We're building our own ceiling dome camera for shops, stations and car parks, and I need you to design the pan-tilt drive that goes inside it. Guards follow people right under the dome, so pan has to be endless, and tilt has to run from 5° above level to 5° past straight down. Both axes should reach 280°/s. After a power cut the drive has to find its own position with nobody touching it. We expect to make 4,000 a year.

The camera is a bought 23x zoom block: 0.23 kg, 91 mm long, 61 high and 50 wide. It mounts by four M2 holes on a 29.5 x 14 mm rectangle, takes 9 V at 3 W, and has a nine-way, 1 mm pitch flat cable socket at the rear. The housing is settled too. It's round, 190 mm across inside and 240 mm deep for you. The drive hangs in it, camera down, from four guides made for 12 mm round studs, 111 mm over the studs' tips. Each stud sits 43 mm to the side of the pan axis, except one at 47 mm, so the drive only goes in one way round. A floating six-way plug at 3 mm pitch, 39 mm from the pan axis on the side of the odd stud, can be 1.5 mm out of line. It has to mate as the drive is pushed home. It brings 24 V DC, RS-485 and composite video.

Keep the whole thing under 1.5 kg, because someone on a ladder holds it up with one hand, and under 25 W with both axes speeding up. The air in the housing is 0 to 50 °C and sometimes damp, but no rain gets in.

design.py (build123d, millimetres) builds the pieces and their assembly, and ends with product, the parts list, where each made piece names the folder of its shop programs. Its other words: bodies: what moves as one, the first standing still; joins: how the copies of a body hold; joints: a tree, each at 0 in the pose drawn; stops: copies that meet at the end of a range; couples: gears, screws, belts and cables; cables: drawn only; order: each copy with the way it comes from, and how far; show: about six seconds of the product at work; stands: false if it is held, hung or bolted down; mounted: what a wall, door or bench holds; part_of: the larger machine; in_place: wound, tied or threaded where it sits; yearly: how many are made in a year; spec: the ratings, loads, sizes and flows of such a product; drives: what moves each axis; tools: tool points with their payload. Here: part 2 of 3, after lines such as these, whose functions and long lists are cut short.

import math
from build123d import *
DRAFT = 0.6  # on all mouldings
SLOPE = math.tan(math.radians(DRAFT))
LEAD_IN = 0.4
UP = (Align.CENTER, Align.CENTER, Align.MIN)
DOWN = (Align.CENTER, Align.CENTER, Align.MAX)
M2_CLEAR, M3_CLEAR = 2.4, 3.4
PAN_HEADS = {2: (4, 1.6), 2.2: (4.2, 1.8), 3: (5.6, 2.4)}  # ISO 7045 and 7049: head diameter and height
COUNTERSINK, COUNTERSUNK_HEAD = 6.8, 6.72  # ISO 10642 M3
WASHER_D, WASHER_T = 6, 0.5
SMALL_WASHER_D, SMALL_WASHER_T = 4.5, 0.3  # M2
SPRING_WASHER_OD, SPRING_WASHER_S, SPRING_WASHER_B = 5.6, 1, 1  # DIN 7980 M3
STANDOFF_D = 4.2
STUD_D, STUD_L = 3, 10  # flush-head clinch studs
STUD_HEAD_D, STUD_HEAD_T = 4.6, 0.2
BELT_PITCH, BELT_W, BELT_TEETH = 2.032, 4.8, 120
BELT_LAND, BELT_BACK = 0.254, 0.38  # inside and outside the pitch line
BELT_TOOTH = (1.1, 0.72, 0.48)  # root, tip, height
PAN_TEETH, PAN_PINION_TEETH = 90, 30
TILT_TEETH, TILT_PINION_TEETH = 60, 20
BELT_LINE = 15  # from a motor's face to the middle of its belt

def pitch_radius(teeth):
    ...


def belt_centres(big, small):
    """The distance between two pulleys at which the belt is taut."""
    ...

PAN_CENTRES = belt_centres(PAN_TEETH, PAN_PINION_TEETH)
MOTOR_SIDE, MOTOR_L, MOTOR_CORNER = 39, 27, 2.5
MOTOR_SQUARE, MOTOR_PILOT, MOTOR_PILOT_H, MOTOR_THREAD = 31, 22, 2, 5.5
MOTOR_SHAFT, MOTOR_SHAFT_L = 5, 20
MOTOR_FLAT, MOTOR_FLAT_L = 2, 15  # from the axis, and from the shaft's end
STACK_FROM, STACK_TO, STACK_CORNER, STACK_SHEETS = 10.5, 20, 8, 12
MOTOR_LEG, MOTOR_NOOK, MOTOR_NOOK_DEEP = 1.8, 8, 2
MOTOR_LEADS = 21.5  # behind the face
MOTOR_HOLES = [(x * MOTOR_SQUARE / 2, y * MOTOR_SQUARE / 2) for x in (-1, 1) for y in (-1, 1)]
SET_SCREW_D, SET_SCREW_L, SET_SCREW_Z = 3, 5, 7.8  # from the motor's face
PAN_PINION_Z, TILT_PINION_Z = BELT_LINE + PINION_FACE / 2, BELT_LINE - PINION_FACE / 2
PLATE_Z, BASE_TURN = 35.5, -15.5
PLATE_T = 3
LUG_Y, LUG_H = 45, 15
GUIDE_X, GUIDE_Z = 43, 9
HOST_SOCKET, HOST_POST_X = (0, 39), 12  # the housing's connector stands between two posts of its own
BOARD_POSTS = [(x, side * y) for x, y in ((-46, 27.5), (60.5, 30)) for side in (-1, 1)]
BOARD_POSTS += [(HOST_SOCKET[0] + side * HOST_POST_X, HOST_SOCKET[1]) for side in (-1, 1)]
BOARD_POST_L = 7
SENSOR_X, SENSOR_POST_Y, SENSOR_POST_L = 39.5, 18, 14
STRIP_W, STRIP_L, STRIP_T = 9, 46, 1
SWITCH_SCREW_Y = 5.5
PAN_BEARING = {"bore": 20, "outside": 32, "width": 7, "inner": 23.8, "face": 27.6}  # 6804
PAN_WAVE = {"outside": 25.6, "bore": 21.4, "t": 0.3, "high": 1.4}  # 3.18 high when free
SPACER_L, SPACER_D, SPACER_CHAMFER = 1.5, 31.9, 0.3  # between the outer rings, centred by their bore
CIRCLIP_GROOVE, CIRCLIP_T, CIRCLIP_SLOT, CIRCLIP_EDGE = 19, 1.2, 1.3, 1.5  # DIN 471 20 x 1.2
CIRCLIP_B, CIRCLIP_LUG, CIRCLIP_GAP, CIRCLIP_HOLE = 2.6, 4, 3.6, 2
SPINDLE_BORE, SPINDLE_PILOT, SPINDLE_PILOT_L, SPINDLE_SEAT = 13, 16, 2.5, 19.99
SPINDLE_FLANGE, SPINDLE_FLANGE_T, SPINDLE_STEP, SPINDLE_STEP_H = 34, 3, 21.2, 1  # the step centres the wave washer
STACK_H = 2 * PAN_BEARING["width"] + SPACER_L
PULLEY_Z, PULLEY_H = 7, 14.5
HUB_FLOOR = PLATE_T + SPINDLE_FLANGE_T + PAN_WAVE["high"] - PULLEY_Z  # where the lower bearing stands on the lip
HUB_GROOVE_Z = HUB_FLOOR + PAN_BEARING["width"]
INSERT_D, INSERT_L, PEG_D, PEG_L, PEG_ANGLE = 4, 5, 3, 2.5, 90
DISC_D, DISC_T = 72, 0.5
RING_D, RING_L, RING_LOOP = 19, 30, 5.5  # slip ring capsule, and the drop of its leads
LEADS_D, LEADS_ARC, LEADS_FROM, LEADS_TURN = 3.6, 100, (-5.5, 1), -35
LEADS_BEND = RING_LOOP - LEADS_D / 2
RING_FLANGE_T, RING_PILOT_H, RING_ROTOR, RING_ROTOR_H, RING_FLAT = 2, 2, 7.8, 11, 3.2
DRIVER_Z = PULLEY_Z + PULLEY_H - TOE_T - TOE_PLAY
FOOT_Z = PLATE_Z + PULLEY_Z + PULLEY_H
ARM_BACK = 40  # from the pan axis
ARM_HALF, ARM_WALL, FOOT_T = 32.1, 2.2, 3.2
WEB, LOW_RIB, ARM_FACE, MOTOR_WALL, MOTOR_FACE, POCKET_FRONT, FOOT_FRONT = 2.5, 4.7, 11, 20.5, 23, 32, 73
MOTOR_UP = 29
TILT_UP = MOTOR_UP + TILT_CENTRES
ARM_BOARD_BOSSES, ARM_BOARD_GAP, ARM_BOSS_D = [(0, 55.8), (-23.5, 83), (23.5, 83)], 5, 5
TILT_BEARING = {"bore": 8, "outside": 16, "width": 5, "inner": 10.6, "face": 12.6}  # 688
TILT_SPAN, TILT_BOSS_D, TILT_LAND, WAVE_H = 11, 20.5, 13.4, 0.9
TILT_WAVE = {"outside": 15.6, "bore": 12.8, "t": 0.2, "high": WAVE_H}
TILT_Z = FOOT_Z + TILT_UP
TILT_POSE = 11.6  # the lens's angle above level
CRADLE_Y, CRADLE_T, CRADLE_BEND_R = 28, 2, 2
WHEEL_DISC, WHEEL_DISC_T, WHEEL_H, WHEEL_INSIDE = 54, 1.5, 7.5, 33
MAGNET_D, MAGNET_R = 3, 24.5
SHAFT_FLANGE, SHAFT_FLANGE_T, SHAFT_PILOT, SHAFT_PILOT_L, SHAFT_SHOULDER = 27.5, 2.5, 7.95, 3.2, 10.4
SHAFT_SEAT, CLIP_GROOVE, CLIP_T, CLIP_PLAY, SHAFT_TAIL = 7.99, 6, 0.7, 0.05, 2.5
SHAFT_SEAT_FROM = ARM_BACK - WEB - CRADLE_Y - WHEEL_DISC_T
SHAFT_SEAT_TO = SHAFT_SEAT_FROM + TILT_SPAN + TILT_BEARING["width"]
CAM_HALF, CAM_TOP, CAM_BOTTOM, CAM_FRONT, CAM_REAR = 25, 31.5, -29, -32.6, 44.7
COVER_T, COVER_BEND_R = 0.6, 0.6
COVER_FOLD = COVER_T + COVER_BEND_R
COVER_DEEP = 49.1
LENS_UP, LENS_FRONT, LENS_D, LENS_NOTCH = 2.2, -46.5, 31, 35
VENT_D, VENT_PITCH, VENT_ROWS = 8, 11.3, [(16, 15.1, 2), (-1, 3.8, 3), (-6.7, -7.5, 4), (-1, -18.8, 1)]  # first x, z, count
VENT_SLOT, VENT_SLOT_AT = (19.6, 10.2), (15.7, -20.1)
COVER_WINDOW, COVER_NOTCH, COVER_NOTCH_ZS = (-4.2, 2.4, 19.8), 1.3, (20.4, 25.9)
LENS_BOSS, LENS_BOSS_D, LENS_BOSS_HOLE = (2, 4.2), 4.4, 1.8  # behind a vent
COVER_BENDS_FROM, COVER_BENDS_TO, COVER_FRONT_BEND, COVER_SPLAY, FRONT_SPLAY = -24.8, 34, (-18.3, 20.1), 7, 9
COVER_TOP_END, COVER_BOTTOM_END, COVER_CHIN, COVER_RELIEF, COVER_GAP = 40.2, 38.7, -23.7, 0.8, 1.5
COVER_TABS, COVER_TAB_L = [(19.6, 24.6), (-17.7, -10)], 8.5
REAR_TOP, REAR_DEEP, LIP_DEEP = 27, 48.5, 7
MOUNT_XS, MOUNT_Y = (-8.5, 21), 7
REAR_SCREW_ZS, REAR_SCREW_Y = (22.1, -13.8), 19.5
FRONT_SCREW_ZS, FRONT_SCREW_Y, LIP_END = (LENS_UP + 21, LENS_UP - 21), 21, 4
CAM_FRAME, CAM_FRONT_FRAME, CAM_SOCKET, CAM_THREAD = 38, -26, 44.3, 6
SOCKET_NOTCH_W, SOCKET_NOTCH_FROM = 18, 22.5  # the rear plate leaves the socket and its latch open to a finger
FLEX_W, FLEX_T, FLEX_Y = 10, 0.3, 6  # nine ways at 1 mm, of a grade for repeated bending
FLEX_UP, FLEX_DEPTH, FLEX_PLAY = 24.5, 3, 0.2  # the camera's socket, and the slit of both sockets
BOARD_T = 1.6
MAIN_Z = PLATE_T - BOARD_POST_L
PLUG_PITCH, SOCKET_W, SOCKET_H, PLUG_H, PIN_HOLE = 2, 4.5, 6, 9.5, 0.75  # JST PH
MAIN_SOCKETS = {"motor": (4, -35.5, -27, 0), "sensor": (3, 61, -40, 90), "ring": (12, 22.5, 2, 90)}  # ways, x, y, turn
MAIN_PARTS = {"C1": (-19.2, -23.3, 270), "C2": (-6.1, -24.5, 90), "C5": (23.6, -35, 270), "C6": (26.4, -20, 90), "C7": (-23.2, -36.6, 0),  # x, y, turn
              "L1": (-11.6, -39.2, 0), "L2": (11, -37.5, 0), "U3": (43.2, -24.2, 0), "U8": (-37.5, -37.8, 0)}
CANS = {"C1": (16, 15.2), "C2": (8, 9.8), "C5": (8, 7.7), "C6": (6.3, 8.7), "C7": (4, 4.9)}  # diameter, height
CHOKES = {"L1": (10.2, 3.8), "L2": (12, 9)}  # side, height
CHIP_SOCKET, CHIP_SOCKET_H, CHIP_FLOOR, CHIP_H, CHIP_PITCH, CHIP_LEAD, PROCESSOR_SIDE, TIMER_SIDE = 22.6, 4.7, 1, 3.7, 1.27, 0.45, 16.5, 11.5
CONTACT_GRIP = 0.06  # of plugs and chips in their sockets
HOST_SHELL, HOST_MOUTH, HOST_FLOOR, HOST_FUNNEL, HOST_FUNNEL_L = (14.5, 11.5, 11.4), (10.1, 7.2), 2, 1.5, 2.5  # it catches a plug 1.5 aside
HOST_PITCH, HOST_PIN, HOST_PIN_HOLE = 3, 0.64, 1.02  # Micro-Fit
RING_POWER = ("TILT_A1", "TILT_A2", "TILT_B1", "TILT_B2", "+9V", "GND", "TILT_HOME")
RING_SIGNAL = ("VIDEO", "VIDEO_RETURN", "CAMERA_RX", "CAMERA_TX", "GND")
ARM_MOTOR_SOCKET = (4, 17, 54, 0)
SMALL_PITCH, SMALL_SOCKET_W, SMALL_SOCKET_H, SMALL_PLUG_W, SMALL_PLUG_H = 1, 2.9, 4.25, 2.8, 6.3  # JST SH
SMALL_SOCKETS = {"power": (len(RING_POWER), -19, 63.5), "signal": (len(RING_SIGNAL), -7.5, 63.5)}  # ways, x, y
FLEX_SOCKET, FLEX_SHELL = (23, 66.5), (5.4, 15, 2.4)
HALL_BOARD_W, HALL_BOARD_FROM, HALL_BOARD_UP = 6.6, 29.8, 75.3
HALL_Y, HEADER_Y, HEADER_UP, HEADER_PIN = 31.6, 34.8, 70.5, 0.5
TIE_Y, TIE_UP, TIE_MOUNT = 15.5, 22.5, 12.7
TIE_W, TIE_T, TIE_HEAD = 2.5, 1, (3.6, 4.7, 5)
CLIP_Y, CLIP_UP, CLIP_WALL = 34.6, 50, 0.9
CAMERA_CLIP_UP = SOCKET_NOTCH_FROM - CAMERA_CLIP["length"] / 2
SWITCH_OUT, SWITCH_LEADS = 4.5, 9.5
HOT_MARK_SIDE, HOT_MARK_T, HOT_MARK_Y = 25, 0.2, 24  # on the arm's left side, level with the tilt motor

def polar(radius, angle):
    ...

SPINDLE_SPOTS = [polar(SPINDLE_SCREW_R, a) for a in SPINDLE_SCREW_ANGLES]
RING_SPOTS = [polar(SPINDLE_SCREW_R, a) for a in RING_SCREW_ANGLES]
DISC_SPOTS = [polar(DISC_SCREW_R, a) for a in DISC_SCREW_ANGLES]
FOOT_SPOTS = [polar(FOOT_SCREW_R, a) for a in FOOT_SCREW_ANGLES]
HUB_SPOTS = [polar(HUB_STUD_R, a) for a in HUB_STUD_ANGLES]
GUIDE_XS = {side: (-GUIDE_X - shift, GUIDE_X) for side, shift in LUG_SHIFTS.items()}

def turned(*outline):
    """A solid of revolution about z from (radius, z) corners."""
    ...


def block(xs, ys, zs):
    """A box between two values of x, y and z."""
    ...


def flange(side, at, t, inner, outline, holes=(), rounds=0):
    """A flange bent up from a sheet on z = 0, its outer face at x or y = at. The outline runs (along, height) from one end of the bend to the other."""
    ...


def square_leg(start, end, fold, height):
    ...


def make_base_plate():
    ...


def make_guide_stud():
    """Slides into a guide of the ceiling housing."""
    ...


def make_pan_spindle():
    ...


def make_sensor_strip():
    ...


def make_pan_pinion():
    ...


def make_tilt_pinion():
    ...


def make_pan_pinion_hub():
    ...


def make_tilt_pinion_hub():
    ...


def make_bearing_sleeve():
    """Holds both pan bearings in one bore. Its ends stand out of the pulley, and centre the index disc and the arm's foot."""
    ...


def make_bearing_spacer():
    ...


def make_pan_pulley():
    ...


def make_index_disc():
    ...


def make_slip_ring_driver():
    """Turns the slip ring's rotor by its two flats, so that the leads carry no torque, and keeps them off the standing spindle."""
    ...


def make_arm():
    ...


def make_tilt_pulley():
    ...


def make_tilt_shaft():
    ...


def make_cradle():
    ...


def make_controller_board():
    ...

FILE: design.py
# ================================================================ bought: motors and belts; a motor's face is on z = 0, its leads leave at +x
def motor_section(corner):
    with BuildSketch(mode=Mode.PRIVATE) as section:
        Rectangle(MOTOR_SIDE, MOTOR_SIDE)
        chamfer(section.vertices(), corner)
    return section.sketch


def make_motor_caps():
    with BuildPart() as caps:
        extrude(motor_section(MOTOR_CORNER), amount=-MOTOR_L)
        extrude(motor_section(STACK_CORNER).moved(Pos(0, 0, -STACK_FROM)), amount=STACK_FROM - STACK_TO, mode=Mode.SUBTRACT)  # the stack lies between the caps
        add(block((-MOTOR_SIDE, MOTOR_SIDE), (-MOTOR_SIDE, MOTOR_SIDE), (-STACK_FROM - MOTOR_LEG, MOTOR_LEG - STACK_TO)), mode=Mode.SUBTRACT)
        Cylinder(MOTOR_PILOT / 2, MOTOR_PILOT_H, align=UP)
        with BuildSketch(Plane.XY.offset(-MOTOR_L)):  # nooks for the case screws
            with GridLocations(MOTOR_SIDE, MOTOR_SIDE, 2, 2):
                RectangleRounded(2 * MOTOR_NOOK, 2 * MOTOR_NOOK, 3.5)
        extrude(amount=MOTOR_NOOK_DEEP, mode=Mode.SUBTRACT)
        add(turned((0, MOTOR_PILOT_H), (0, -MOTOR_L), (3.7, -MOTOR_L), (2.9, 0.8 - MOTOR_L), (2.9, 3 - MOTOR_L), (2.53, 3 - MOTOR_L), (2.53, MOTOR_PILOT_H)), mode=Mode.SUBTRACT)
        with Locations(*MOTOR_HOLES):
            Cylinder(3 / 2, MOTOR_L, align=DOWN, mode=Mode.SUBTRACT)
        add(block((MOTOR_SIDE / 2 - 1.5, MOTOR_SIDE), (-3.2, 3.2), (-MOTOR_LEADS - 1, -MOTOR_LEADS + 1)), mode=Mode.SUBTRACT)
    return caps.part


def make_motor_stator():
    sheet = (STACK_TO - STACK_FROM) / STACK_SHEETS
    with BuildPart() as stator:
        extrude(motor_section(STACK_CORNER).moved(Pos(0, 0, -STACK_FROM)), amount=STACK_FROM - STACK_TO)
        with BuildSketch(*[Plane.XY.offset(-STACK_FROM - k * sheet) for k in range(1, STACK_SHEETS)]):  # seams between the laminations
            Rectangle(MOTOR_SIDE, MOTOR_SIDE)
            Rectangle(MOTOR_SIDE - 0.3, MOTOR_SIDE - 0.3, mode=Mode.SUBTRACT)
        extrude(amount=0.15, mode=Mode.SUBTRACT)
        Cylinder(11.1, MOTOR_L, align=DOWN, mode=Mode.SUBTRACT)
        with Locations(*MOTOR_HOLES):
            Cylinder(3 / 2, MOTOR_L, align=DOWN, mode=Mode.SUBTRACT)
    return stator.part


def make_motor_screws():
    with BuildPart() as screws:
        with Locations(*[Location((x, y, MOTOR_NOOK_DEEP - MOTOR_L), (180, 0, 25 * k)) for k, (x, y) in enumerate(MOTOR_HOLES)]):
            add(pan_screw(3, MOTOR_L - MOTOR_NOOK_DEEP - MOTOR_THREAD - 1))
    return screws.part


def make_motor_rotor():
    r, end = MOTOR_SHAFT / 2, 1.2 - MOTOR_L
    with BuildPart() as rotor:
        add(turned((0, end + 0.8), (0.8, end), (r - 0.6, end), (r, end + 0.6), (r, 0.3 - STACK_TO), (11, 0.3 - STACK_TO), (11, -0.3 - STACK_FROM), (r, -0.3 - STACK_FROM),
                   (r, MOTOR_SHAFT_L - 0.3), (r - 0.3, MOTOR_SHAFT_L), (0, MOTOR_SHAFT_L)))
        add(block((-r, r), (-MOTOR_SHAFT, -MOTOR_FLAT), (MOTOR_SHAFT_L - MOTOR_FLAT_L, MOTOR_SHAFT_L)), mode=Mode.SUBTRACT)
    return rotor.part


def belt_phase(big, small, toward):
    """How far the first tooth lies along the loop, and how far the pinion is turned, when the belt runs toward that angle from a groove of the big pulley."""
    lean = math.asin((pitch_radius(big) - pitch_radius(small)) / belt_centres(big, small))
    first = (math.radians(toward + 90) - lean) * pitch_radius(big) % BELT_PITCH
    onto_pinion = (first - belt_centres(big, small) * math.cos(lean)) % BELT_PITCH
    return first, toward + 90 - math.degrees(lean + onto_pinion / pitch_radius(small))


def belt(big, small, toward):
    """Round a big pulley at the origin and a pinion on +x."""
    r1, r2, centres = pitch_radius(big), pitch_radius(small), belt_centres(big, small)
    lean, first = math.asin((r1 - r2) / centres), belt_phase(big, small, toward)[0]
    run, wrap = centres * math.cos(lean), r2 * (math.pi - 2 * lean)

    def point(s, h):  # s along the loop, h outside the pitch line
        s %= BELT_TEETH * BELT_PITCH
        if s < run:
            return (r1 + h) * math.sin(lean) + s * math.cos(lean), (r1 + h) * math.cos(lean) - s * math.sin(lean)
        if s < run + wrap:
            angle = math.pi / 2 - lean - (s - run) / r2
            return centres + (r2 + h) * math.cos(angle), (r2 + h) * math.sin(angle)
        if s < 2 * run + wrap:
            x, y = point(2 * run + wrap - s - 1e-9, h)
            return x, -y
        angle = lean - math.pi / 2 - (s - 2 * run - wrap) / r1
        return (r1 + h) * math.cos(angle), (r1 + h) * math.sin(angle)

    root, tip, high = BELT_TOOTH
    land = 0.03 - BELT_LAND
    tooth = [(-root / 2, land), (-tip / 2, land - high), (tip / 2, land - high), (root / 2, land)]
    a, b = point(0, BELT_BACK), point(run, BELT_BACK)
    with BuildPart() as loop:
        with BuildSketch():
            with BuildLine():
                Line(a, b)
                ThreePointArc(b, (centres + r2 + BELT_BACK, 0), (b[0], -b[1]))
                Line((b[0], -b[1]), (a[0], -a[1]))
                ThreePointArc((a[0], -a[1]), (-r1 - BELT_BACK, 0), a)
            make_face()
            Polygon(*[point(first + k * BELT_PITCH + u, h) for k in range(BELT_TEETH) for u, h in tooth][::-1], align=None, mode=Mode.SUBTRACT)
        extrude(amount=BELT_W / 2, both=True)
    return loop.part


PAN_BELT_ANGLE, TILT_BELT_ANGLE = 180 + BASE_TURN, 90 - TILT_POSE  # seen from each big pulley


def make_pan_belt():
    return belt(PAN_TEETH, PAN_PINION_TEETH, PAN_BELT_ANGLE)


def make_tilt_belt():
    return belt(TILT_TEETH, TILT_PINION_TEETH, TILT_BELT_ANGLE)


# ================================================================ bought: bearings and fasteners
def inner_ring(bore, outside, width, inner, face):
    return turned((bore / 2, 0), (inner / 2, 0), (inner / 2, width), (bore / 2, width))


def outer_ring(bore, outside, width, inner, face):
    shield = inner / 2 + 0.05
    return turned((shield, 0.3), (face / 2, 0.3), (face / 2, 0), (outside / 2, 0), (outside / 2, width), (face / 2, width), (face / 2, width - 0.3), (shield, width - 0.3))


def pan_screw(d, length, point=0.12):
    head, high = PAN_HEADS[d]
    with BuildPart(mode=Mode.PRIVATE) as screw:
        with BuildSketch(Plane.XZ):
            with BuildLine():
                Polyline((0.28 * head, high), (0, high), (0, -length), (max(d / 2 - point * d, 0.2), -length), (d / 2, point * d - length), (d / 2, 0), (head / 2, 0), (head / 2, 0.42 * high))
                TangentArc((head / 2, 0.42 * high), (0.28 * head, high), tangent=(0, 1))
            make_face()
        revolve(axis=Axis.Z)
        with BuildSketch(Plane.XZ, Plane.YZ):  # cross recess
            Polygon((-0.3 * head, high), (-0.08 * head, 0.25 * high), (0.08 * head, 0.25 * high), (0.3 * head, high), align=None)
        extrude(amount=0.065 * head, both=True, mode=Mode.SUBTRACT)
    return screw.part


def key_socket(across, deep):
    """A hexagon socket down from z = 0."""
    with BuildPart(mode=Mode.PRIVATE) as hollow:
        with BuildSketch():
            RegularPolygon(across / 2, 6, major_radius=False)
        extrude(amount=-deep)
    return hollow.part


def make_cap_screw():
    with BuildPart() as screw:
        Cylinder(3.8 / 2, 2, align=UP)
        Cylinder(2 / 2, 5, align=DOWN)
        with Locations((0, 0, 2)):
            add(key_socket(1.5, 1.2), mode=Mode.SUBTRACT)
    return screw.part


def make_countersunk_screw():
    head, r, length = COUNTERSUNK_HEAD / 2, 3 / 2, PLATE_T + SPINDLE_FLANGE_T
    with BuildPart() as screw:
        add(turned((0, 0), (head, 0), (r, r - head), (r, 0.3 - length), (r - 0.3, -length), (0, -length)))
        add(key_socket(2, 1.3), mode=Mode.SUBTRACT)
    return screw.part


def make_set_screw():
    r = SET_SCREW_D / 2
    with BuildPart() as screw:
        add(turned((0, 0), (r, 0), (r, 0.35 - SET_SCREW_L), (r - 0.35, -SET_SCREW_L), (0, -SET_SCREW_L)))
        add(key_socket(1.5, 2), mode=Mode.SUBTRACT)
    return screw.part


def tube(outside, bore, length):
    return turned((bore / 2, 0), (outside / 2, 0), (outside / 2, length), (bore / 2, length))


def toothed_washer(outside, bore, t):
    with BuildPart() as washer:
        with BuildSketch():
            Circle(outside / 2)
            Circle(bore / 2, mode=Mode.SUBTRACT)
            with PolarLocations(outside / 2, 10):
                Rectangle(outside / 5, outside / 9, mode=Mode.SUBTRACT)
        extrude(amount=t)
    return washer.part


def make_spring_washer():
    with BuildPart() as washer:
        Cylinder(SPRING_WASHER_OD / 2, SPRING_WASHER_S, align=UP)
        Cylinder(SPRING_WASHER_OD / 2 - SPRING_WASHER_B, 3 * SPRING_WASHER_S, mode=Mode.SUBTRACT)
        with Locations(Location((SPRING_WASHER_OD / 2, 0, SPRING_WASHER_S / 2), (30, 0, 0))):  # the slanting split
            Box(SPRING_WASHER_OD / 2, 0.12 * SPRING_WASHER_B + 0.1, 4 * SPRING_WASHER_S, mode=Mode.SUBTRACT)
    return washer.part


def make_clinch_stud():
    r = STUD_D / 2  # its head and ribs sink flush into the sheet
    return turned((0, 0), (r, 0), (r, STUD_L - 0.35), (r - 0.35, STUD_L), (0, STUD_L))


def make_guide_clinch_stud():
    with BuildPart() as stud:
        add(make_clinch_stud())
        Cylinder(STUD_HEAD_D / 2, STUD_HEAD_T, align=DOWN)
    return stud.part


def make_hex_nut():
    with BuildPart() as nut:
        with BuildSketch():
            RegularPolygon(5.5 / 2, 6, major_radius=False)
            Circle(3 / 2, mode=Mode.SUBTRACT)
        extrude(amount=2.4)
    return nut.part


def make_circlip():
    inner, across = CIRCLIP_GROOVE / 2, (CIRCLIP_GAP + CIRCLIP_LUG) / 2
    down = math.sqrt((inner + CIRCLIP_LUG - CIRCLIP_HOLE) ** 2 - across**2)
    with BuildPart() as ring:
        with BuildSketch() as flat:
            with Locations((0, 0.2 * CIRCLIP_B)):  # it thins toward its lugs
                Circle(inner + 0.8 * CIRCLIP_B)
            with Locations((-across, -0.6 * inner), (across, -0.6 * inner)):
                Rectangle(CIRCLIP_LUG, inner + CIRCLIP_LUG, align=(Align.CENTER, Align.MAX))
            Circle(inner + CIRCLIP_LUG, mode=Mode.INTERSECT)
            Circle(inner, mode=Mode.SUBTRACT)
            Rectangle(CIRCLIP_GAP, inner + 2 * CIRCLIP_LUG, align=(Align.CENTER, Align.MAX), mode=Mode.SUBTRACT)
            fillet(flat.vertices(), 0.15 * CIRCLIP_B)
            with Locations((-across, -down), (across, -down)):
                Circle(CIRCLIP_HOLE / 2, mode=Mode.SUBTRACT)
        extrude(amount=CIRCLIP_T)
    return ring.part


def make_e_clip():
    with BuildPart() as clip:
        with BuildSketch():
            Circle(12 / 2)
            Circle(CLIP_GROOVE / 2, mode=Mode.SUBTRACT)
            Polygon((-2.63, 0), (-2.63, -1.6), (-4, -7), (4, -7), (2.63, -1.6), (2.63, 0), align=None, mode=Mode.SUBTRACT)
        extrude(amount=CLIP_T)
    return clip.part


def wave_washer(outside, bore, t, high):
    def rim(radius):
        wave = (high - t) / 2
        return Edge.make_spline([(*polar(radius, a), wave + wave * math.cos(math.radians(3 * a))) for a in range(0, 360, 10)], periodic=True)

    with BuildPart() as washer:
        extrude(Face.make_surface_from_curves(rim(bore / 2), rim(outside / 2)), amount=t, dir=(0, 0, 1))
    return washer.part


# ================================================================ bought: slip ring, sensors, plugs and ties
def make_slip_ring_stator():
    pilot = SPINDLE_BORE / 2 - 0.05
    with BuildPart() as stator:
        add(turned((0, -RING_L), (RING_D / 2 - 0.5, -RING_L), (RING_D / 2, 0.5 - RING_L), (RING_D / 2, -RING_FLANGE_T), (SPINDLE_FLANGE / 2, -RING_FLANGE_T), (SPINDLE_FLANGE / 2, 0),
                   (pilot, 0), (pilot, RING_PILOT_H - LEAD_IN), (pilot - LEAD_IN, RING_PILOT_H), (RING_ROTOR / 2 + 0.03, RING_PILOT_H), (RING_ROTOR / 2 + 0.03, 4 - RING_L), (0, 4 - RING_L)))
        with Locations(*RING_SPOTS):
            Cylinder(M3_CLEAR / 2, RING_FLANGE_T, align=DOWN, mode=Mode.SUBTRACT)
    return stator.part


def make_slip_ring_rotor():
    with BuildPart() as rotor:
        with Locations((0, 0, RING_ROTOR_H)):
            Cylinder(RING_ROTOR / 2, RING_ROTOR_H + RING_L - 4.1, align=DOWN)
        chamfer(rotor.edges().sort_by(Axis.Z)[-1], 1)
        for way in (-1, 1):
            add(block((way * RING_FLAT, way * RING_ROTOR), (-RING_ROTOR, RING_ROTOR), (RING_PILOT_H + 1, RING_ROTOR_H)), mode=Mode.SUBTRACT)
    return rotor.part


def make_slip_ring_sleeve():
    """Holds the fixed leads together where they leave the capsule and turn toward +x."""
    with BuildPart() as sleeve:
        with BuildSketch():
            Circle(LEADS_D / 2)
        revolve(axis=Axis((LEADS_BEND, 0, 0), (0, -1, 0)), revolution_arc=LEADS_ARC)
    return sleeve.part


def make_optical_switch():
    """Its slot opens toward -x; heights from the plate's underside."""
    disc = PULLEY_Z - DISC_T / 2
    with BuildPart() as switch:
        add(block((-SWITCH_OUT, SWITCH_OUT), (-8.5, 8.5), (SENSOR_POST_L - 5, SENSOR_POST_L)))
        add(block((-8, SWITCH_OUT), (-3, 3), (PLATE_T + 0.4, SENSOR_POST_L - 2)))
        add(block((-9, -2), (-9, 9), (disc - 1.3, disc + 1.3)), mode=Mode.SUBTRACT)
        with Locations((0, -SWITCH_SCREW_Y, SENSOR_POST_L), (0, SWITCH_SCREW_Y, SENSOR_POST_L)):
            Cylinder(2 / 2, 5, align=DOWN, mode=Mode.SUBTRACT)
    return switch.part


def make_hall_switch():
    high = TILT_UP - MAGNET_R - HALL_BOARD_UP - BOARD_T
    with BuildPart() as switch:
        add(block((-2, 2), (-1.2, 0.4), (high - 1.5, high + 1.5)))
        add(block((-2.9, 2.9), (-1, 1), (0, high - 1.5)))  # lead spacer
        with GridLocations(PLUG_PITCH, 0, 3, 1):
            Box(0.45, 0.45, BOARD_T + 0.8, align=DOWN)
    return switch.part


def make_header_pin():
    """Three of them carry the sensor board on the arm board; y and z as on the arm."""
    half = HEADER_PIN / 2
    with BuildPart() as pin:
        add(block((-half, half), (HEADER_Y - half, HEADER_Y + half), (HEADER_UP - half, HALL_BOARD_UP + BOARD_T + 0.8)))
        add(block((-half, half), (HEADER_Y - half, ARM_BACK + ARM_BOARD_GAP + BOARD_T + 0.8), (HEADER_UP - half, HEADER_UP + half)))
    return pin.part


def make_header_spacer():
    with BuildPart() as spacer:
        with BuildSketch():
            Rectangle(3 * PLUG_PITCH, PLUG_PITCH)
            with GridLocations(PLUG_PITCH, 0, 3, 1):
                Rectangle(HEADER_PIN, HEADER_PIN, mode=Mode.SUBTRACT)
        extrude(amount=-PLUG_PITCH)
    return spacer.part


def socket(ways):
    length = (ways + 1) * PLUG_PITCH
    with BuildPart() as shell:
        Box(length, SOCKET_W, SOCKET_H, align=UP)
        with Locations((0, 0, 1.5)):
            Box(length - 1, SOCKET_W - 1, SOCKET_H, align=UP, mode=Mode.SUBTRACT)
            with Locations((0, -SOCKET_W / 2)):
                Box(PLUG_PITCH, 2, SOCKET_H, align=UP, mode=Mode.SUBTRACT)  # keyway
            Box(length, 1, SOCKET_H, align=UP, mode=Mode.SUBTRACT)  # a slit in each end
        with GridLocations(PLUG_PITCH, 0, ways, 1):
            Box(0.5, 0.5, BOARD_T + 1, align=DOWN)
    return shell.part


def plug(ways):
    length = (ways + 1) * PLUG_PITCH
    with BuildPart() as shell:
        with Locations((0, 0, 1.5)):
            Box(length - 1 + CONTACT_GRIP, SOCKET_W - 1 + CONTACT_GRIP, PLUG_H - 1.5, align=UP)
            with Locations((0, 0.5 - SOCKET_W / 2)):
                Box(PLUG_PITCH - 0.2, 1, PLUG_H - 1.5, align=UP)  # key
        with Locations((0, 0, PLUG_H)):
            Box(length + 0.8, SOCKET_W + 0.4, 0.8, align=DOWN)
            with GridLocations(PLUG_PITCH, 0, ways, 1):
                Box(1.5, 1.6, 1, align=DOWN, mode=Mode.SUBTRACT)
    return shell.part


def small_socket(ways):
    with BuildPart() as shell:
        Box((ways + 2) * SMALL_PITCH, SMALL_SOCKET_W, SMALL_SOCKET_H, align=UP)
        with Locations((0, 0.2, 1.3)):  # off centre, which keys the plug
            Box((ways + 1) * SMALL_PITCH, SMALL_SOCKET_W - 1.2, SMALL_SOCKET_H, align=UP, mode=Mode.SUBTRACT)
    return shell.part


def small_plug(ways):
    length = (ways + 1) * SMALL_PITCH
    with BuildPart() as shell:
        with Locations((0, 0.2, 1.3)):
            Box(length, SMALL_SOCKET_W - 1.2 + CONTACT_GRIP, SMALL_SOCKET_H - 1.3, align=UP)
        with Locations((0, 0, SMALL_PLUG_H)):
            Box(length, SMALL_PLUG_W, SMALL_PLUG_H - SMALL_SOCKET_H, align=DOWN)
            with GridLocations(SMALL_PITCH, 0, ways, 1):
                Box(0.8, 1.2, 1, align=DOWN, mode=Mode.SUBTRACT)
    return shell.part


def make_housing_socket():
    """Its funnel gathers the housing's floating plug as the drive is pushed home."""
    high = HOST_SHELL[2]
    with BuildPart() as shell:
        Box(*HOST_SHELL, align=UP)
        for z, wider in ((high - HOST_FUNNEL_L, 0), (high, 2 * HOST_FUNNEL)):
            with BuildSketch(Plane.XY.offset(z)):
                Rectangle(*(side + wider for side in HOST_MOUTH))
        loft(mode=Mode.SUBTRACT)
        with Locations((0, 0, HOST_FLOOR)):
            Box(*HOST_MOUTH, high, align=UP, mode=Mode.SUBTRACT)
            with Locations((0, HOST_MOUTH[1] / 2)):
                Box(2, 2, high, align=UP, mode=Mode.SUBTRACT)  # keyway
        with Locations((0, 0, -BOARD_T - 1)):
            with GridLocations(HOST_PITCH, HOST_PITCH, 3, 2):
                Box(HOST_PIN, HOST_PIN, high - HOST_FUNNEL_L, align=UP)
    return shell.part

def can(d, high):
    """An electrolytic capacitor on its seat; plus is at -x."""
    r, seat, bead = d / 2, d / 10, d / 32
    with BuildPart() as capacitor:
        with BuildSketch() as outline:
            Rectangle(d + 0.3, d + 0.3)
            chamfer(outline.vertices().group_by(Axis.X)[0], d / 6)
        extrude(amount=seat)
        add(turned((0, seat), (r, seat), (r, 1.6 * seat), (r - bead, 2 * seat), (r, 2.4 * seat), (r, high - bead), (r - bead, high), (0, high)))
    return capacitor.part


def choke(side, high):
    with BuildPart() as core:
        with BuildSketch():
            RectangleRounded(side, side, 0.8)
        extrude(amount=high)
        with BuildSketch(Plane.XY.offset(high)):  # gap between drum and shield
            Circle(0.42 * side)
            Circle(0.42 * side - 0.4, mode=Mode.SUBTRACT)
        extrude(amount=-0.5, mode=Mode.SUBTRACT)
        with Locations(Location((0, 0, 0), (90, 0, 0))):
            Cylinder(side / 7, side, mode=Mode.SUBTRACT)
        if high > side / 2:  # the tall one has a terminal clip up each end, and a step in its rim
            with GridLocations(side, 0, 2, 1):
                Box(0.8, 0.6 * side, high - 0.8, align=UP)
            with Locations((0, 0, high)):
                with GridLocations(0, side, 1, 2):
                    Box(side / 4, 1.2, 1, align=DOWN, mode=Mode.SUBTRACT)
    return core.part


def make_processor_socket():
    pocket = PROCESSOR_SIDE + 2 * CHIP_LEAD - CONTACT_GRIP
    with BuildPart() as shell:
        with BuildSketch() as outline:
            Rectangle(CHIP_SOCKET, CHIP_SOCKET)
            chamfer(outline.vertices(), 0.8)
        extrude(amount=CHIP_SOCKET_H)
        with BuildSketch(Plane.XY.offset(CHIP_FLOOR)):
            Rectangle(pocket, pocket)
            Rectangle(CHIP_SOCKET + 4, 2, rotation=45)  # for the puller
        extrude(amount=CHIP_SOCKET_H, mode=Mode.SUBTRACT)
    return shell.part


def chip_body(side):
    with BuildPart() as body:
        Box(side, side, CHIP_H, align=UP)
        chamfer(body.edges().group_by(Axis.Z)[-1], 0.4)
    return body.part


def chip_leads(side, a_side):
    with BuildPart() as leads:
        with BuildSketch():
            with GridLocations(CHIP_PITCH, 0, a_side, 1):
                Rectangle(0.7, side + 2 * CHIP_LEAD)
            with GridLocations(0, CHIP_PITCH, 1, a_side):
                Rectangle(side + 2 * CHIP_LEAD, 0.7)
            Rectangle(side, side, mode=Mode.SUBTRACT)
        extrude(amount=2.4)
    return leads.part


def make_processor():
    with BuildPart() as chip:
        add(chip_body(PROCESSOR_SIDE))
        add(chip_leads(PROCESSOR_SIDE, 11))
    return chip.part


def flex_slit():
    """The mouth of a flat cable socket, open toward +x at the origin."""
    return block((-FLEX_DEPTH, 0), (-(FLEX_W + FLEX_PLAY) / 2, (FLEX_W + FLEX_PLAY) / 2), (-(FLEX_T + FLEX_PLAY) / 2, (FLEX_T + FLEX_PLAY) / 2))


def make_flex_socket():
    with BuildPart() as shell:
        Box(*FLEX_SHELL, align=UP)
        with Locations((FLEX_SHELL[0] / 2, 0, FLEX_SHELL[2] / 2)):
            add(flex_slit(), mode=Mode.SUBTRACT)
    return shell.part


def make_tie_mount():
    """Self-adhesive; it stands out along +x, and the tie runs through along z."""
    with BuildPart() as mount:
        add(block((0, 1), (-TIE_MOUNT / 2, TIE_MOUNT / 2), (-TIE_MOUNT / 2, TIE_MOUNT / 2)))
        add(block((1, 3.2), (-4, 4), (-2.5, 2.5)))
        add(block((1, 2.2), (-1.6, 1.6), (-3, 3)), mode=Mode.SUBTRACT)
    return mount.part


def cable_tie(wide, high, corner, lean=0):
    """Drawn round a bundle along y, with its head at +x."""
    out, across, along = TIE_HEAD
    with BuildPart() as tie:
        with BuildSketch(Plane.XZ):
            RectangleRounded(wide + 2 * TIE_T, high + 2 * TIE_T, corner + TIE_T)
            RectangleRounded(wide, high, corner, mode=Mode.SUBTRACT)
        extrude(amount=TIE_W / 2, both=True)
        head = Location((wide / 2 + TIE_T / 2, 0, 0), (0, lean, 0)) * Pos(out / 2, 0, 0)
        with Locations(head):
            Box(out, across, along)
            with Locations((TIE_T, 0, 0)):  # the slot that holds the pawl
                Box(out, TIE_W + 0.6, 2 * TIE_T, mode=Mode.SUBTRACT)
    return tie.part


def clip_bands(length, band):
    return [(z, z + band) for z in sorted({-length / 2, length / 2 - band})]


def flex_clip(length, band, base, pad, lid):
    """Self-adhesive, with its lids latched; it stands out along +x, and the flat cable runs through along z."""
    half, roof = FLEX_W / 2 + FLEX_PLAY, base + FLEX_T + pad
    ys = (-half - CLIP_WALL, half + CLIP_WALL)
    with BuildPart() as clip:
        add(block((0, base), ys, (-length / 2, length / 2)))
        for zs in clip_bands(length, band):
            add(block((0, roof + lid), ys, zs))
        add(block((base, roof), (-half, half), (-length, length)), mode=Mode.SUBTRACT)
    return clip.part


def clip_pads(length, band, base, pad, **_):
    """Foam under the lids, squeezed by a third: it presses the flat cable onto the clip's base."""
    with BuildPart() as pads:
        for zs in clip_bands(length, band):
            add(block((base + FLEX_T, base + FLEX_T + pad), (-FLEX_W / 2, FLEX_W / 2), zs))
    return pads.part


def make_hot_mark():
    """Self-adhesive warning of a hot surface; it stands out along +x. Its black print is left open here, and the black arm shows through."""
    heat = [(0.6 * math.sin(k * math.pi / 4), 0.8 * k - 2.4) for k in range(9)]
    with BuildPart() as mark:
        with BuildSketch(Plane.YZ) as sign:
            Polygon(*[polar(HOT_MARK_SIDE / math.sqrt(3), a) for a in (90, 210, 330)], align=None)
            fillet(sign.vertices(), 1.5)
            with Locations((0, -4.4)):
                Rectangle(12, 1.2, mode=Mode.SUBTRACT)
            with Locations((-3.4, 0), (0, 0), (3.4, 0)):
                Polygon(*[(x + 0.5, y) for x, y in heat], *[(x - 0.5, y) for x, y in heat[::-1]], align=None, mode=Mode.SUBTRACT)
        extrude(amount=HOT_MARK_T)
    return mark.part


# ================================================================ bought: the camera block, as sold in its sheet-metal case, about the tilt axis
def make_camera_body():
    roof, rear, front = CAM_TOP - COVER_T, CAM_REAR - COVER_T, CAM_FRONT + 2 * COVER_T
    with BuildPart() as body:
        with Locations(Location((0, 0, LENS_UP), (0, 90, 0))):
            r = LENS_D / 2
            add(turned((0, LENS_FRONT + 3), (r - 2.5, LENS_FRONT + 3), (r - 1.2, LENS_FRONT), (r - 0.4, LENS_FRONT), (r, LENS_FRONT + 0.4), (r, -41.5), (r + 0.8, -41.2), (r + 0.8, -40), (r - 0.3, -39.6),
                       (r - 0.3, -38.6), (r - 1.3, -38.4), (r - 1.3, -35.5), (r + 1.4, -33.5), (r + 1.4, -20), (0, -20)))
        with BuildSketch(Plane.YZ.offset(-26)):  # zoom housing
            with Locations((0, LENS_UP)):
                RectangleRounded(38, 40, 8)
        extrude(amount=49)
        with Locations(Location((LENS_BOSS[0], -19, LENS_BOSS[1]), (90, 0, 0))):
            Cylinder(LENS_BOSS_D / 2, 2.8, align=UP)
            Cylinder(LENS_BOSS_HOLE / 2, 2.8, align=UP, mode=Mode.SUBTRACT)
        add(block((23, 36), (-13, 13), (-11, 15)))  # sensor housing
        for z, start in ((-11, -18), (14, -6)):  # zoom and focus motors
            with Locations(Location((start, -17, z), (0, 90, 0))):
                Cylinder(4.5, 16, align=UP)
        add(block((MOUNT_XS[0] - 4, MOUNT_XS[1] + 4), (-MOUNT_Y - 4, MOUNT_Y + 4), (20, roof)))  # mounting pad
        add(block((36, CAM_FRAME), (-22, 22), (-21, 24.6)))  # rear frame
        for y, end in ((-REAR_SCREW_Y, rear - COVER_T), (REAR_SCREW_Y, rear)):
            with Locations(*[Location((CAM_FRAME, y, z), (0, 90, 0)) for z in REAR_SCREW_ZS]):
                Cylinder(2.3, end - CAM_FRAME, align=UP)
                Cylinder(2 / 2, end - CAM_FRAME, align=UP, mode=Mode.SUBTRACT)
        add(block((CAM_FRONT_FRAME, CAM_FRONT_FRAME + 2), (10, FRONT_SCREW_Y + 2.3), (min(FRONT_SCREW_ZS) - 2.3, max(FRONT_SCREW_ZS) + 2.3)))  # front frame
        with Locations(*[Location((front, FRONT_SCREW_Y, z), (0, 90, 0)) for z in FRONT_SCREW_ZS]):
            Cylinder(2.2, CAM_FRONT_FRAME - front, align=UP)
            Cylinder(2 / 2, CAM_THREAD, align=UP, mode=Mode.SUBTRACT)
        with Locations(*[(x, y, CAM_BOTTOM + COVER_T) for x in MOUNT_XS for y in (-MOUNT_Y, MOUNT_Y)]):  # the block can also be mounted by its underside
            Cylinder(2.3, 11.5, align=UP)
            Cylinder(2 / 2, 5, align=UP, mode=Mode.SUBTRACT)
        with Locations(*[(x, y, roof) for x in MOUNT_XS for y in (-MOUNT_Y, MOUNT_Y)]):
            Cylinder(2 / 2, CAM_THREAD, align=DOWN, mode=Mode.SUBTRACT)
    return body.part


def make_camera_glass():
    r = LENS_D / 2 - 2.6
    with BuildPart() as glass:
        with BuildSketch():
            with BuildLine():
                Polyline((LENS_FRONT + 1, 0), (LENS_FRONT + 3, 0), (LENS_FRONT + 3, r), (LENS_FRONT + 2.6, r))
                TangentArc((LENS_FRONT + 1, 0), (LENS_FRONT + 2.6, r), tangent=(0, 1))
            make_face()
        revolve(axis=Axis.X)
    return glass.part


def make_camera_boards():
    with BuildPart() as boards:
        add(block((-29, CAM_FRAME + 1), (-22, 22), (-23, -22)))  # processor
        with Locations(*[(x, y, CAM_BOTTOM) for x in MOUNT_XS for y in (-MOUNT_Y, MOUNT_Y)]):
            Cylinder(2.5, 10, align=UP, mode=Mode.SUBTRACT)
        add(block((-20, 30), (-22, -MOUNT_Y - 4), (25.5, 26.5)))  # lens driver
        add(block((23, 24), (-22, -13), (-22, 25.5)))
        add(block((CAM_FRAME, CAM_FRAME + 1), (-16, 16), (-22, REAR_TOP)))  # interface, with the flat cable's socket
        add(block((CAM_FRAME + 1, CAM_SOCKET), (FLEX_Y - 7, FLEX_Y + 7), (FLEX_UP - 1.5, FLEX_UP + 1.5)))
        with Locations((CAM_SOCKET, FLEX_Y, FLEX_UP)):
            add(flex_slit(), mode=Mode.SUBTRACT)
    return boards.part


def make_camera_flexes():
    with BuildPart() as flexes:
        with BuildSketch(Plane.XZ.offset(22)):
            Polygon((0.5, -14), (2, -19), (5, -22), (5, -26), (15.5, -26), (15.5, -14), (9, -11), (9, -2), (1.5, -2), align=None)
            Polygon((23, 9), (34, 9), (34, 20), (23, 20), align=None)
        extrude(amount=0.3)
    return flexes.part


def make_camera_cover():
    """The vented side, with top, bottom and front; y is the camera's -z, and z points inward."""
    f, t = COVER_FOLD, COVER_T
    top, bottom, tabs = CAM_TOP - f, CAM_BOTTOM + f, CAM_REAR - t
    (upper_from, upper_to), (lower_from, lower_to) = COVER_TABS
    left, right, sill = COVER_WINDOW
    root, relief = tabs - f, tabs - f - COVER_RELIEF
    outline = [(COVER_BENDS_FROM, top), (COVER_TOP_END, top), (COVER_TOP_END, upper_to), (root, upper_to), (root, upper_from), (relief, upper_from), (relief, upper_from - COVER_RELIEF),
               (tabs, upper_from - COVER_RELIEF), (tabs, lower_to + COVER_RELIEF), (relief, lower_to + COVER_RELIEF), (relief, lower_to), (root, lower_to), (root, lower_from),
               (COVER_BOTTOM_END, lower_from), (COVER_BOTTOM_END, bottom), (COVER_BENDS_FROM, bottom), (COVER_BENDS_FROM, COVER_CHIN), *[(CAM_FRONT + f, z) for z in COVER_FRONT_BEND]]
    nose, low, high = CAM_FRONT + COVER_GAP, CAM_BOTTOM + COVER_GAP, CAM_TOP - COVER_GAP
    lid = [(COVER_BENDS_FROM, f), (nose, COVER_SPLAY), (nose, COVER_DEEP), (root, COVER_DEEP), (root, COVER_SPLAY), (COVER_BENDS_TO, 3), (COVER_BENDS_TO, f)]
    holes = [(x, CAM_HALF + y, M2_CLEAR) for x in MOUNT_XS for y in (-MOUNT_Y, MOUNT_Y)]
    front = [(COVER_FRONT_BEND[0], f), (low, FRONT_SPLAY), (low, COVER_DEEP), (high, COVER_DEEP), (high, FRONT_SPLAY), (COVER_FRONT_BEND[1], f)]
    with BuildPart() as cover:
        with BuildSketch():
            Polygon(*[(x, -z) for x, z in outline], align=None)
            with Locations(*[(x + k * VENT_PITCH, -z) for x, z, count in VENT_ROWS for k in range(count)]):
                Circle(VENT_D / 2, mode=Mode.SUBTRACT)
            with Locations((VENT_SLOT_AT[0], -VENT_SLOT_AT[1])):
                SlotOverall(*VENT_SLOT, mode=Mode.SUBTRACT)
        extrude(amount=t)
        add(flange("y", -CAM_TOP, t, COVER_BEND_R, lid, holes))
        add(flange("y", -CAM_BOTTOM, t, COVER_BEND_R, lid, holes))
        add(flange("x", CAM_FRONT, t, COVER_BEND_R, [(-z, h) for z, h in front], [(-z, CAM_HALF + FRONT_SCREW_Y, M2_CLEAR) for z in FRONT_SCREW_ZS]))
        for (start, end), z in zip(COVER_TABS, REAR_SCREW_ZS):
            add(flange("x", tabs, t, COVER_BEND_R, square_leg(-start, -end, f, COVER_TAB_L), [(-z, CAM_HALF - REAR_SCREW_Y, M2_CLEAR)], 1))
        with BuildSketch(Plane.YZ.offset(CAM_FRONT)):  # the lens passes here
            with Locations((-LENS_UP, 2 * CAM_HALF)):
                SlotCenterToCenter(2 * CAM_HALF, LENS_NOTCH, rotation=90)
        extrude(amount=t, mode=Mode.SUBTRACT)
        with BuildSketch():  # the window runs round the top bend
            with Locations((left, -sill)):
                Rectangle(right - left, CAM_TOP, align=(Align.MIN, Align.MAX))
            with Locations(*[(left, -z) for z in (*COVER_NOTCH_ZS, CAM_TOP - f / 2)]):  # bend reliefs
                Rectangle(2 * COVER_NOTCH, f)
        extrude(amount=5, mode=Mode.SUBTRACT)
    return cover.part


def make_camera_back():
    """The closed side, with the rear plate and a lip that is screwed behind the cover's front; y is the camera's z, and z points inward."""
    f, t = COVER_FOLD, COVER_T
    holes = [(z, CAM_HALF + y, M2_CLEAR) for z in REAR_SCREW_ZS for y in (-REAR_SCREW_Y, REAR_SCREW_Y)]
    lip = square_leg(min(FRONT_SCREW_ZS) - LIP_END, max(FRONT_SCREW_ZS) + LIP_END, f, LIP_DEEP)
    with BuildPart() as back:
        with BuildSketch():
            with Locations((CAM_FRONT + t + f, CAM_BOTTOM)):
                Rectangle(CAM_REAR - CAM_FRONT - t - 2 * f, CAM_TOP - f - CAM_BOTTOM, align=Align.MIN)
        extrude(amount=t)
        add(flange("x", CAM_REAR, t, COVER_BEND_R, square_leg(CAM_BOTTOM, REAR_TOP, f, REAR_DEEP), holes, 1.5))
        add(flange("x", CAM_FRONT + t, t, COVER_BEND_R, lip, [(z, CAM_HALF - FRONT_SCREW_Y, M2_CLEAR) for z in FRONT_SCREW_ZS], 1))
        with BuildSketch(Plane.YZ.offset(CAM_REAR)):  # for the flat cable's socket
            with Locations((SOCKET_NOTCH_FROM, CAM_HALF - FLEX_Y)):
                RectangleRounded(SOCKET_NOTCH_W, SOCKET_NOTCH_W, 1, align=(Align.MIN, Align.CENTER))
        extrude(amount=-t, mode=Mode.SUBTRACT)
    return back.part


# ================================================================ where things stand
BASE = Location((0, 0, PLATE_Z), (0, 0, BASE_TURN))
PULLEY = Pos(0, 0, PLATE_Z + PULLEY_Z)
FOOT = Pos(0, 0, FOOT_Z)
HEAD = Location((0, 0, TILT_Z), (0, TILT_POSE, 0))
BACKWARD, FORWARD, FLIP = Rot(-90, 0, 0), Rot(90, 0, 0), Rot(180, 0, 0)  # z toward +y, -y and -z
PAN_MOTOR = BASE * Pos(-PAN_CENTRES, 0, 0)
TILT_MOTOR = FOOT * Pos(0, ARM_BACK - MOTOR_FACE, MOTOR_UP) * BACKWARD
PAN_ROTOR = Pos(PAN_MOTOR.position) * Rot(0, 0, belt_phase(PAN_TEETH, PAN_PINION_TEETH, PAN_BELT_ANGLE)[1])
TILT_ROTOR = TILT_MOTOR * Rot(0, 0, TILT_POSE + belt_phase(TILT_TEETH, TILT_PINION_TEETH, TILT_BELT_ANGLE)[1])
PAN_PINION_AT, TILT_PINION_AT = PAN_ROTOR * Pos(0, 0, PAN_PINION_Z), TILT_ROTOR * Location((0, 0, TILT_PINION_Z), (0, 180, 0))
WHEEL = HEAD * Pos(0, CRADLE_Y, 0) * BACKWARD
SHAFT = WHEEL * Pos(0, 0, WHEEL_DISC_T)
MAIN_BOARD = BASE * Pos(0, 0, MAIN_Z) * FLIP
ARM_BOARD = FOOT * Pos(0, ARM_BACK + ARM_BOARD_GAP, 0) * BACKWARD
STRIP = BASE * Pos(SENSOR_X, 0, SENSOR_POST_L)
MOTORS, ROTORS = (PAN_MOTOR, TILT_MOTOR), (PAN_ROTOR, TILT_ROTOR)
PAN_BEARINGS = [PULLEY * Pos(0, 0, z) for z in (HUB_FLOOR, HUB_GROOVE_Z + SPACER_L)]
TILT_BEARINGS = [SHAFT * Pos(0, 0, SHAFT_SEAT_FROM + z) for z in (0, TILT_SPAN)]
GUIDES = [BASE * Pos(x, side * LUG_Y, GUIDE_Z) * turn for side, turn in ((-1, FORWARD), (1, BACKWARD)) for x in GUIDE_XS[side]]
PAN_MOTOR_SEATS = [PAN_MOTOR * Pos(x, y, PLATE_T) for x, y in MOTOR_HOLES]
TILT_MOTOR_SEATS = [TILT_MOTOR * Pos(x, y, MOTOR_FACE - MOTOR_WALL) for x, y in MOTOR_HOLES]
BOARD_SEATS = [MAIN_BOARD * Pos(x, -y, BOARD_T) for x, y in BOARD_POSTS]
HUB_SEATS = [SHAFT * Pos(x, y, SHAFT_FLANGE_T) for x, y in HUB_SPOTS]
CAMERA_SEATS = [HEAD * Pos(x, y, CAM_TOP + CRADLE_T) for x in MOUNT_XS for y in (-MOUNT_Y, MOUNT_Y)]
STRIP_SEATS = [STRIP * Pos(0, y, STRIP_T) for y in (-SENSOR_POST_Y, SENSOR_POST_Y)]
DRIVER = Pos(0, 0, PLATE_Z + DRIVER_Z)
FOOT_SEATS = [FOOT * Pos(x, y, FOOT_T + y * SLOPE + 0.02) for x, y in FOOT_SPOTS]
ON_WASHER = Pos(0, 0, WASHER_T)
MAIN_PLUGS = {name: MAIN_BOARD * Location((x, -y, BOARD_T), (0, 0, -turn)) for name, (ways, x, y, turn) in MAIN_SOCKETS.items()}
PART_AT = {name: MAIN_BOARD * Location((x, -y, BOARD_T), (0, 0, turn)) for name, (x, y, turn) in MAIN_PARTS.items()}
ARM_MOTOR_PLUG = ARM_BOARD * Pos(ARM_MOTOR_SOCKET[1], -ARM_MOTOR_SOCKET[2], BOARD_T)
SMALL_PLUGS = {name: ARM_BOARD * Pos(x, -y, BOARD_T) for name, (ways, x, y) in SMALL_SOCKETS.items()}
ARM_FLEX_SOCKET = ARM_BOARD * Pos(FLEX_SOCKET[0], -FLEX_SOCKET[1], BOARD_T)
REAR_CLIP = HEAD * Pos(CAM_REAR, FLEX_Y, CAMERA_CLIP_UP)


def on_arm_side(y, z, side=1):
    """A place on the arm's drafted right side, or with -1 on its left."""
    return FOOT * Location((side * (ARM_HALF - (ARM_BACK - y) * SLOPE), y, z), (0, 0, 90 - side * (90 + DRAFT)))


LEADS = BASE * Location((*LEADS_FROM, -RING_L), (0, 0, LEADS_TURN))
LEADS_END = LEADS * Pos(LEADS_BEND, 0, 0) * Rot(0, -LEADS_ARC, 0) * Pos(-LEADS_BEND, 0, 0)
LEAD_TIE = BASE * Location(Plane((13.7, -12, -27), x_dir=(0, 0, 1), z_dir=(0, 1, 0))) * Rot(0, 0, -20)
MOUNT, FLEX_CLIP = on_arm_side(TIE_Y, TIE_UP), on_arm_side(CLIP_Y, CLIP_UP)
HOT_MARK = on_arm_side(HOT_MARK_Y, MOTOR_UP, -1) * FLIP  # upright when the drive hangs

if __name__ == "__main__":
    guide, lug_stud, hub_stud, countersunk, set_screw = make_guide_stud(), make_guide_clinch_stud(), make_clinch_stud(), make_countersunk_screw(), make_set_screw()
    caps, stator, case_screws, rotor = make_motor_caps(), make_motor_stator(), make_motor_screws(), make_motor_rotor()
    m3x10, m3x8, m3x6, m2x8, m2x6, tapping = pan_screw(3, 10), pan_screw(3, 8), pan_screw(3, 6), pan_screw(2, 8), pan_screw(2, 6), pan_screw(2.2, 6.5, 0.4)
    washer, spring_washer, nut, cap_screw = tube(WASHER_D, 3.2, WASHER_T), make_spring_washer(), make_hex_nut(), make_cap_screw()
    toothed, small_toothed = toothed_washer(WASHER_D, 3.2, WASHER_T), toothed_washer(SMALL_WASHER_D, 2.2, SMALL_WASHER_T)
    board_post, sensor_post, insert = tube(STANDOFF_D, 3, BOARD_POST_L), tube(STANDOFF_D, 3, SENSOR_POST_L), tube(INSERT_D, 3, -INSERT_L)
    pan_inner, pan_outer, tilt_inner, tilt_outer = inner_ring(**PAN_BEARING), outer_ring(**PAN_BEARING), inner_ring(**TILT_BEARING), outer_ring(**TILT_BEARING)
    socket4, plug4, header_pin, header_spacer = socket(4), plug(4), make_header_pin(), make_header_spacer()
    assembly = Compound(children=[
        BASE * make_base_plate(),  # Base plate-1
        *[place * guide for place in GUIDES],  # Guide stud
        *[place * Pos(0, 0, -PLATE_T) * lug_stud for place in GUIDES],  # Guide clinch stud
        *[BASE * Pos(x, y, PLATE_T) * FLIP * board_post for x, y in BOARD_POSTS],  # Board post
        *[BASE * Pos(SENSOR_X, y, 0) * sensor_post for y in (-SENSOR_POST_Y, SENSOR_POST_Y)],  # Sensor post
        BASE * Pos(0, 0, PLATE_T) * make_pan_spindle(),  # Pan spindle-1
        BASE * make_slip_ring_stator(),  # Slip ring stator-1
        Pos(0, 0, PLATE_Z) * make_slip_ring_rotor(),  # Slip ring rotor-1
        LEADS * make_slip_ring_sleeve(),  # Slip ring sleeve-1
        LEAD_TIE * cable_tie(LEADS_D, LEADS_D, 1.7),  # Lead tie-1
        *[BASE * Pos(x, y, (COUNTERSINK - COUNTERSUNK_HEAD) / 2) * FLIP * countersunk for x, y in SPINDLE_SPOTS],  # Spindle screw
        *[BASE * Pos(x, y, -RING_FLANGE_T) * FLIP * m3x8 for x, y in RING_SPOTS],  # Slip ring screw
        *[place * pan_inner for place in PAN_BEARINGS],  # Pan bearing inner ring
        *[place * pan_outer for place in PAN_BEARINGS],  # Pan bearing outer ring
        PULLEY * Pos(0, 0, HUB_GROOVE_Z) * make_bearing_spacer(),  # Bearing spacer-1
        BASE * Pos(0, 0, PLATE_T + SPINDLE_FLANGE_T) * wave_washer(**PAN_WAVE),  # Pan wave washer-1
        PULLEY * Pos(0, 0, HUB_FLOOR + STACK_H) * make_circlip(),  # Spindle circlip-1
        PULLEY * make_bearing_sleeve(),  # Bearing sleeve-1
        PULLEY * make_pan_pulley(),  # Pan pulley-1
        *[FOOT * Pos(x, y) * insert for x, y in FOOT_SPOTS],  # Insert
        PULLEY * Pos(0, 0, -DISC_T) * make_index_disc(),  # Index disc-1
        *[PULLEY * Pos(x, y, -DISC_T) * FLIP * tapping for x, y in DISC_SPOTS],  # Disc screw
        DRIVER * make_slip_ring_driver(),  # Slip ring driver-1
        *[place * caps for place in MOTORS],  # Motor caps
        *[place * stator for place in MOTORS],  # Motor stator
        *[place * case_screws for place in MOTORS],  # Motor tie rods
        *[place * rotor for place in ROTORS],  # Motor rotor
        *[place * Pos(0, -MOTOR_FLAT - SET_SCREW_L, SET_SCREW_Z) * FORWARD * set_screw for place in ROTORS],  # Set screw
        *[place * toothed for place in PAN_MOTOR_SEATS + BOARD_SEATS + FOOT_SEATS + HUB_SEATS],  # Toothed washer
        *[place * washer for place in TILT_MOTOR_SEATS + STRIP_SEATS],  # Washer
        *[place * ON_WASHER * spring_washer for place in TILT_MOTOR_SEATS],  # Spring washer
        *[place * ON_WASHER * m3x8 for place in PAN_MOTOR_SEATS],  # Pan motor screw
        *[place * Pos(0, 0, WASHER_T + SPRING_WASHER_S) * m3x8 for place in TILT_MOTOR_SEATS],  # Tilt motor screw
        PAN_PINION_AT * make_pan_pinion(),  # Pan pinion-1
        PAN_PINION_AT * make_pan_pinion_hub(),  # Pan pinion hub-1
        Pos(0, 0, PLATE_Z + BELT_LINE) * Rot(0, 0, PAN_BELT_ANGLE) * make_pan_belt(),  # Pan belt-1
        STRIP * make_sensor_strip(),  # Sensor strip-1
        BASE * Pos(SENSOR_X, 0, 0) * make_optical_switch(),  # Pan home switch-1
        *[STRIP * Pos(0, y, STRIP_T) * cap_screw for y in (-SWITCH_SCREW_Y, SWITCH_SCREW_Y)],  # Switch screw
        *[place * ON_WASHER * m3x6 for place in STRIP_SEATS],  # Strip screw
        MAIN_BOARD * make_controller_board(),  # Controller board-1
        *[place * ON_WASHER * m3x6 for place in BOARD_SEATS],  # Board screw
        PART_AT["C1"] * can(*CANS["C1"]),  # Reservoir capacitor-1
        PART_AT["C2"] * can(*CANS["C2"]),  # Converter capacitor-1
        PART_AT["C5"] * can(*CANS["C5"]),  # Camera rail capacitor-1
        PART_AT["C6"] * can(*CANS["C6"]),  # Logic rail capacitor-1
        PART_AT["C7"] * can(*CANS["C7"]),  # Timer capacitor-1
        PART_AT["L1"] * choke(*CHOKES["L1"]),  # Inlet choke-1
        PART_AT["L2"] * choke(*CHOKES["L2"]),  # Converter choke-1
        PART_AT["U8"] * chip_body(TIMER_SIDE),  # Step timer-1
        PART_AT["U8"] * chip_leads(TIMER_SIDE, 7),  # Step timer leads-1
        PART_AT["U3"] * make_processor_socket(),  # Processor socket-1
        PART_AT["U3"] * Pos(0, 0, CHIP_FLOOR) * make_processor(),  # Processor-1
        *[place * socket4 for place in (MAIN_PLUGS["motor"], ARM_MOTOR_PLUG)],  # Motor socket
        *[place * plug4 for place in (MAIN_PLUGS["motor"], ARM_MOTOR_PLUG)],  # Motor plug
        MAIN_PLUGS["ring"] * socket(12),  # Slip ring socket-1
        MAIN_PLUGS["ring"] * plug(12),  # Slip ring plug-1
        SMALL_PLUGS["power"] * small_socket(len(RING_POWER)),  # Arm power socket-1
        SMALL_PLUGS["power"] * small_plug(len(RING_POWER)),  # Arm power plug-1
        SMALL_PLUGS["signal"] * small_socket(len(RING_SIGNAL)),  # Arm signal socket-1
        SMALL_PLUGS["signal"] * small_plug(len(RING_SIGNAL)),  # Arm signal plug-1
        MAIN_BOARD * Pos(HOST_SOCKET[0], -HOST_SOCKET[1], BOARD_T) * make_housing_socket(),  # Housing socket-1
        MAIN_PLUGS["sensor"] * socket(3),  # Sensor socket-1
        MAIN_PLUGS["sensor"] * plug(3),  # Sensor plug-1
        FOOT * Pos(0, ARM_BACK, 0) * FORWARD * make_arm(),  # Arm-1
        *[place * ON_WASHER * m3x10 for place in FOOT_SEATS],  # Foot screw
        TILT_PINION_AT * make_tilt_pinion(),  # Tilt pinion-1
        TILT_PINION_AT * make_tilt_pinion_hub(),  # Tilt pinion hub-1
        HEAD * Pos(0, ARM_BACK - MOTOR_FACE + BELT_LINE, 0) * BACKWARD * Rot(0, 0, TILT_BELT_ANGLE) * make_tilt_belt(),  # Tilt belt-1
        *[place * tilt_inner for place in TILT_BEARINGS],  # Tilt bearing inner ring
        *[place * tilt_outer for place in TILT_BEARINGS],  # Tilt bearing outer ring
        TILT_BEARINGS[1] * Pos(0, 0, -WAVE_H) * wave_washer(**TILT_WAVE),  # Wave washer-1
        SHAFT * make_tilt_shaft(),  # Tilt shaft-1
        SHAFT * Pos(0, 0, SHAFT_SEAT_TO) * make_e_clip(),  # E-clip-1
        WHEEL * make_tilt_pulley(),  # Tilt pulley-1
        WHEEL * Pos(0, MAGNET_R, 0) * Solid.make_cylinder(MAGNET_D / 2, WHEEL_DISC_T),  # Home magnet-1
        HEAD * Pos(0, CRADLE_Y, 0) * FORWARD * make_cradle(),  # Cradle-1
        *[WHEEL * Pos(x, y, -CRADLE_T) * hub_stud for x, y in HUB_SPOTS],  # Hub clinch stud
        *[place * ON_WASHER * nut for place in HUB_SEATS],  # Hub nut
        HEAD * make_camera_body(),  # Camera body-1
        HEAD * Pos(0, 0, LENS_UP) * make_camera_glass(),  # Camera glass-1
        HEAD * make_camera_boards(),  # Camera electronics-1
        HEAD * make_camera_flexes(),  # Camera flex circuits-1
        HEAD * Pos(0, -CAM_HALF, 0) * BACKWARD * make_camera_cover(),  # Camera cover-1
        HEAD * Pos(0, CAM_HALF, 0) * FORWARD * make_camera_back(),  # Camera back-1
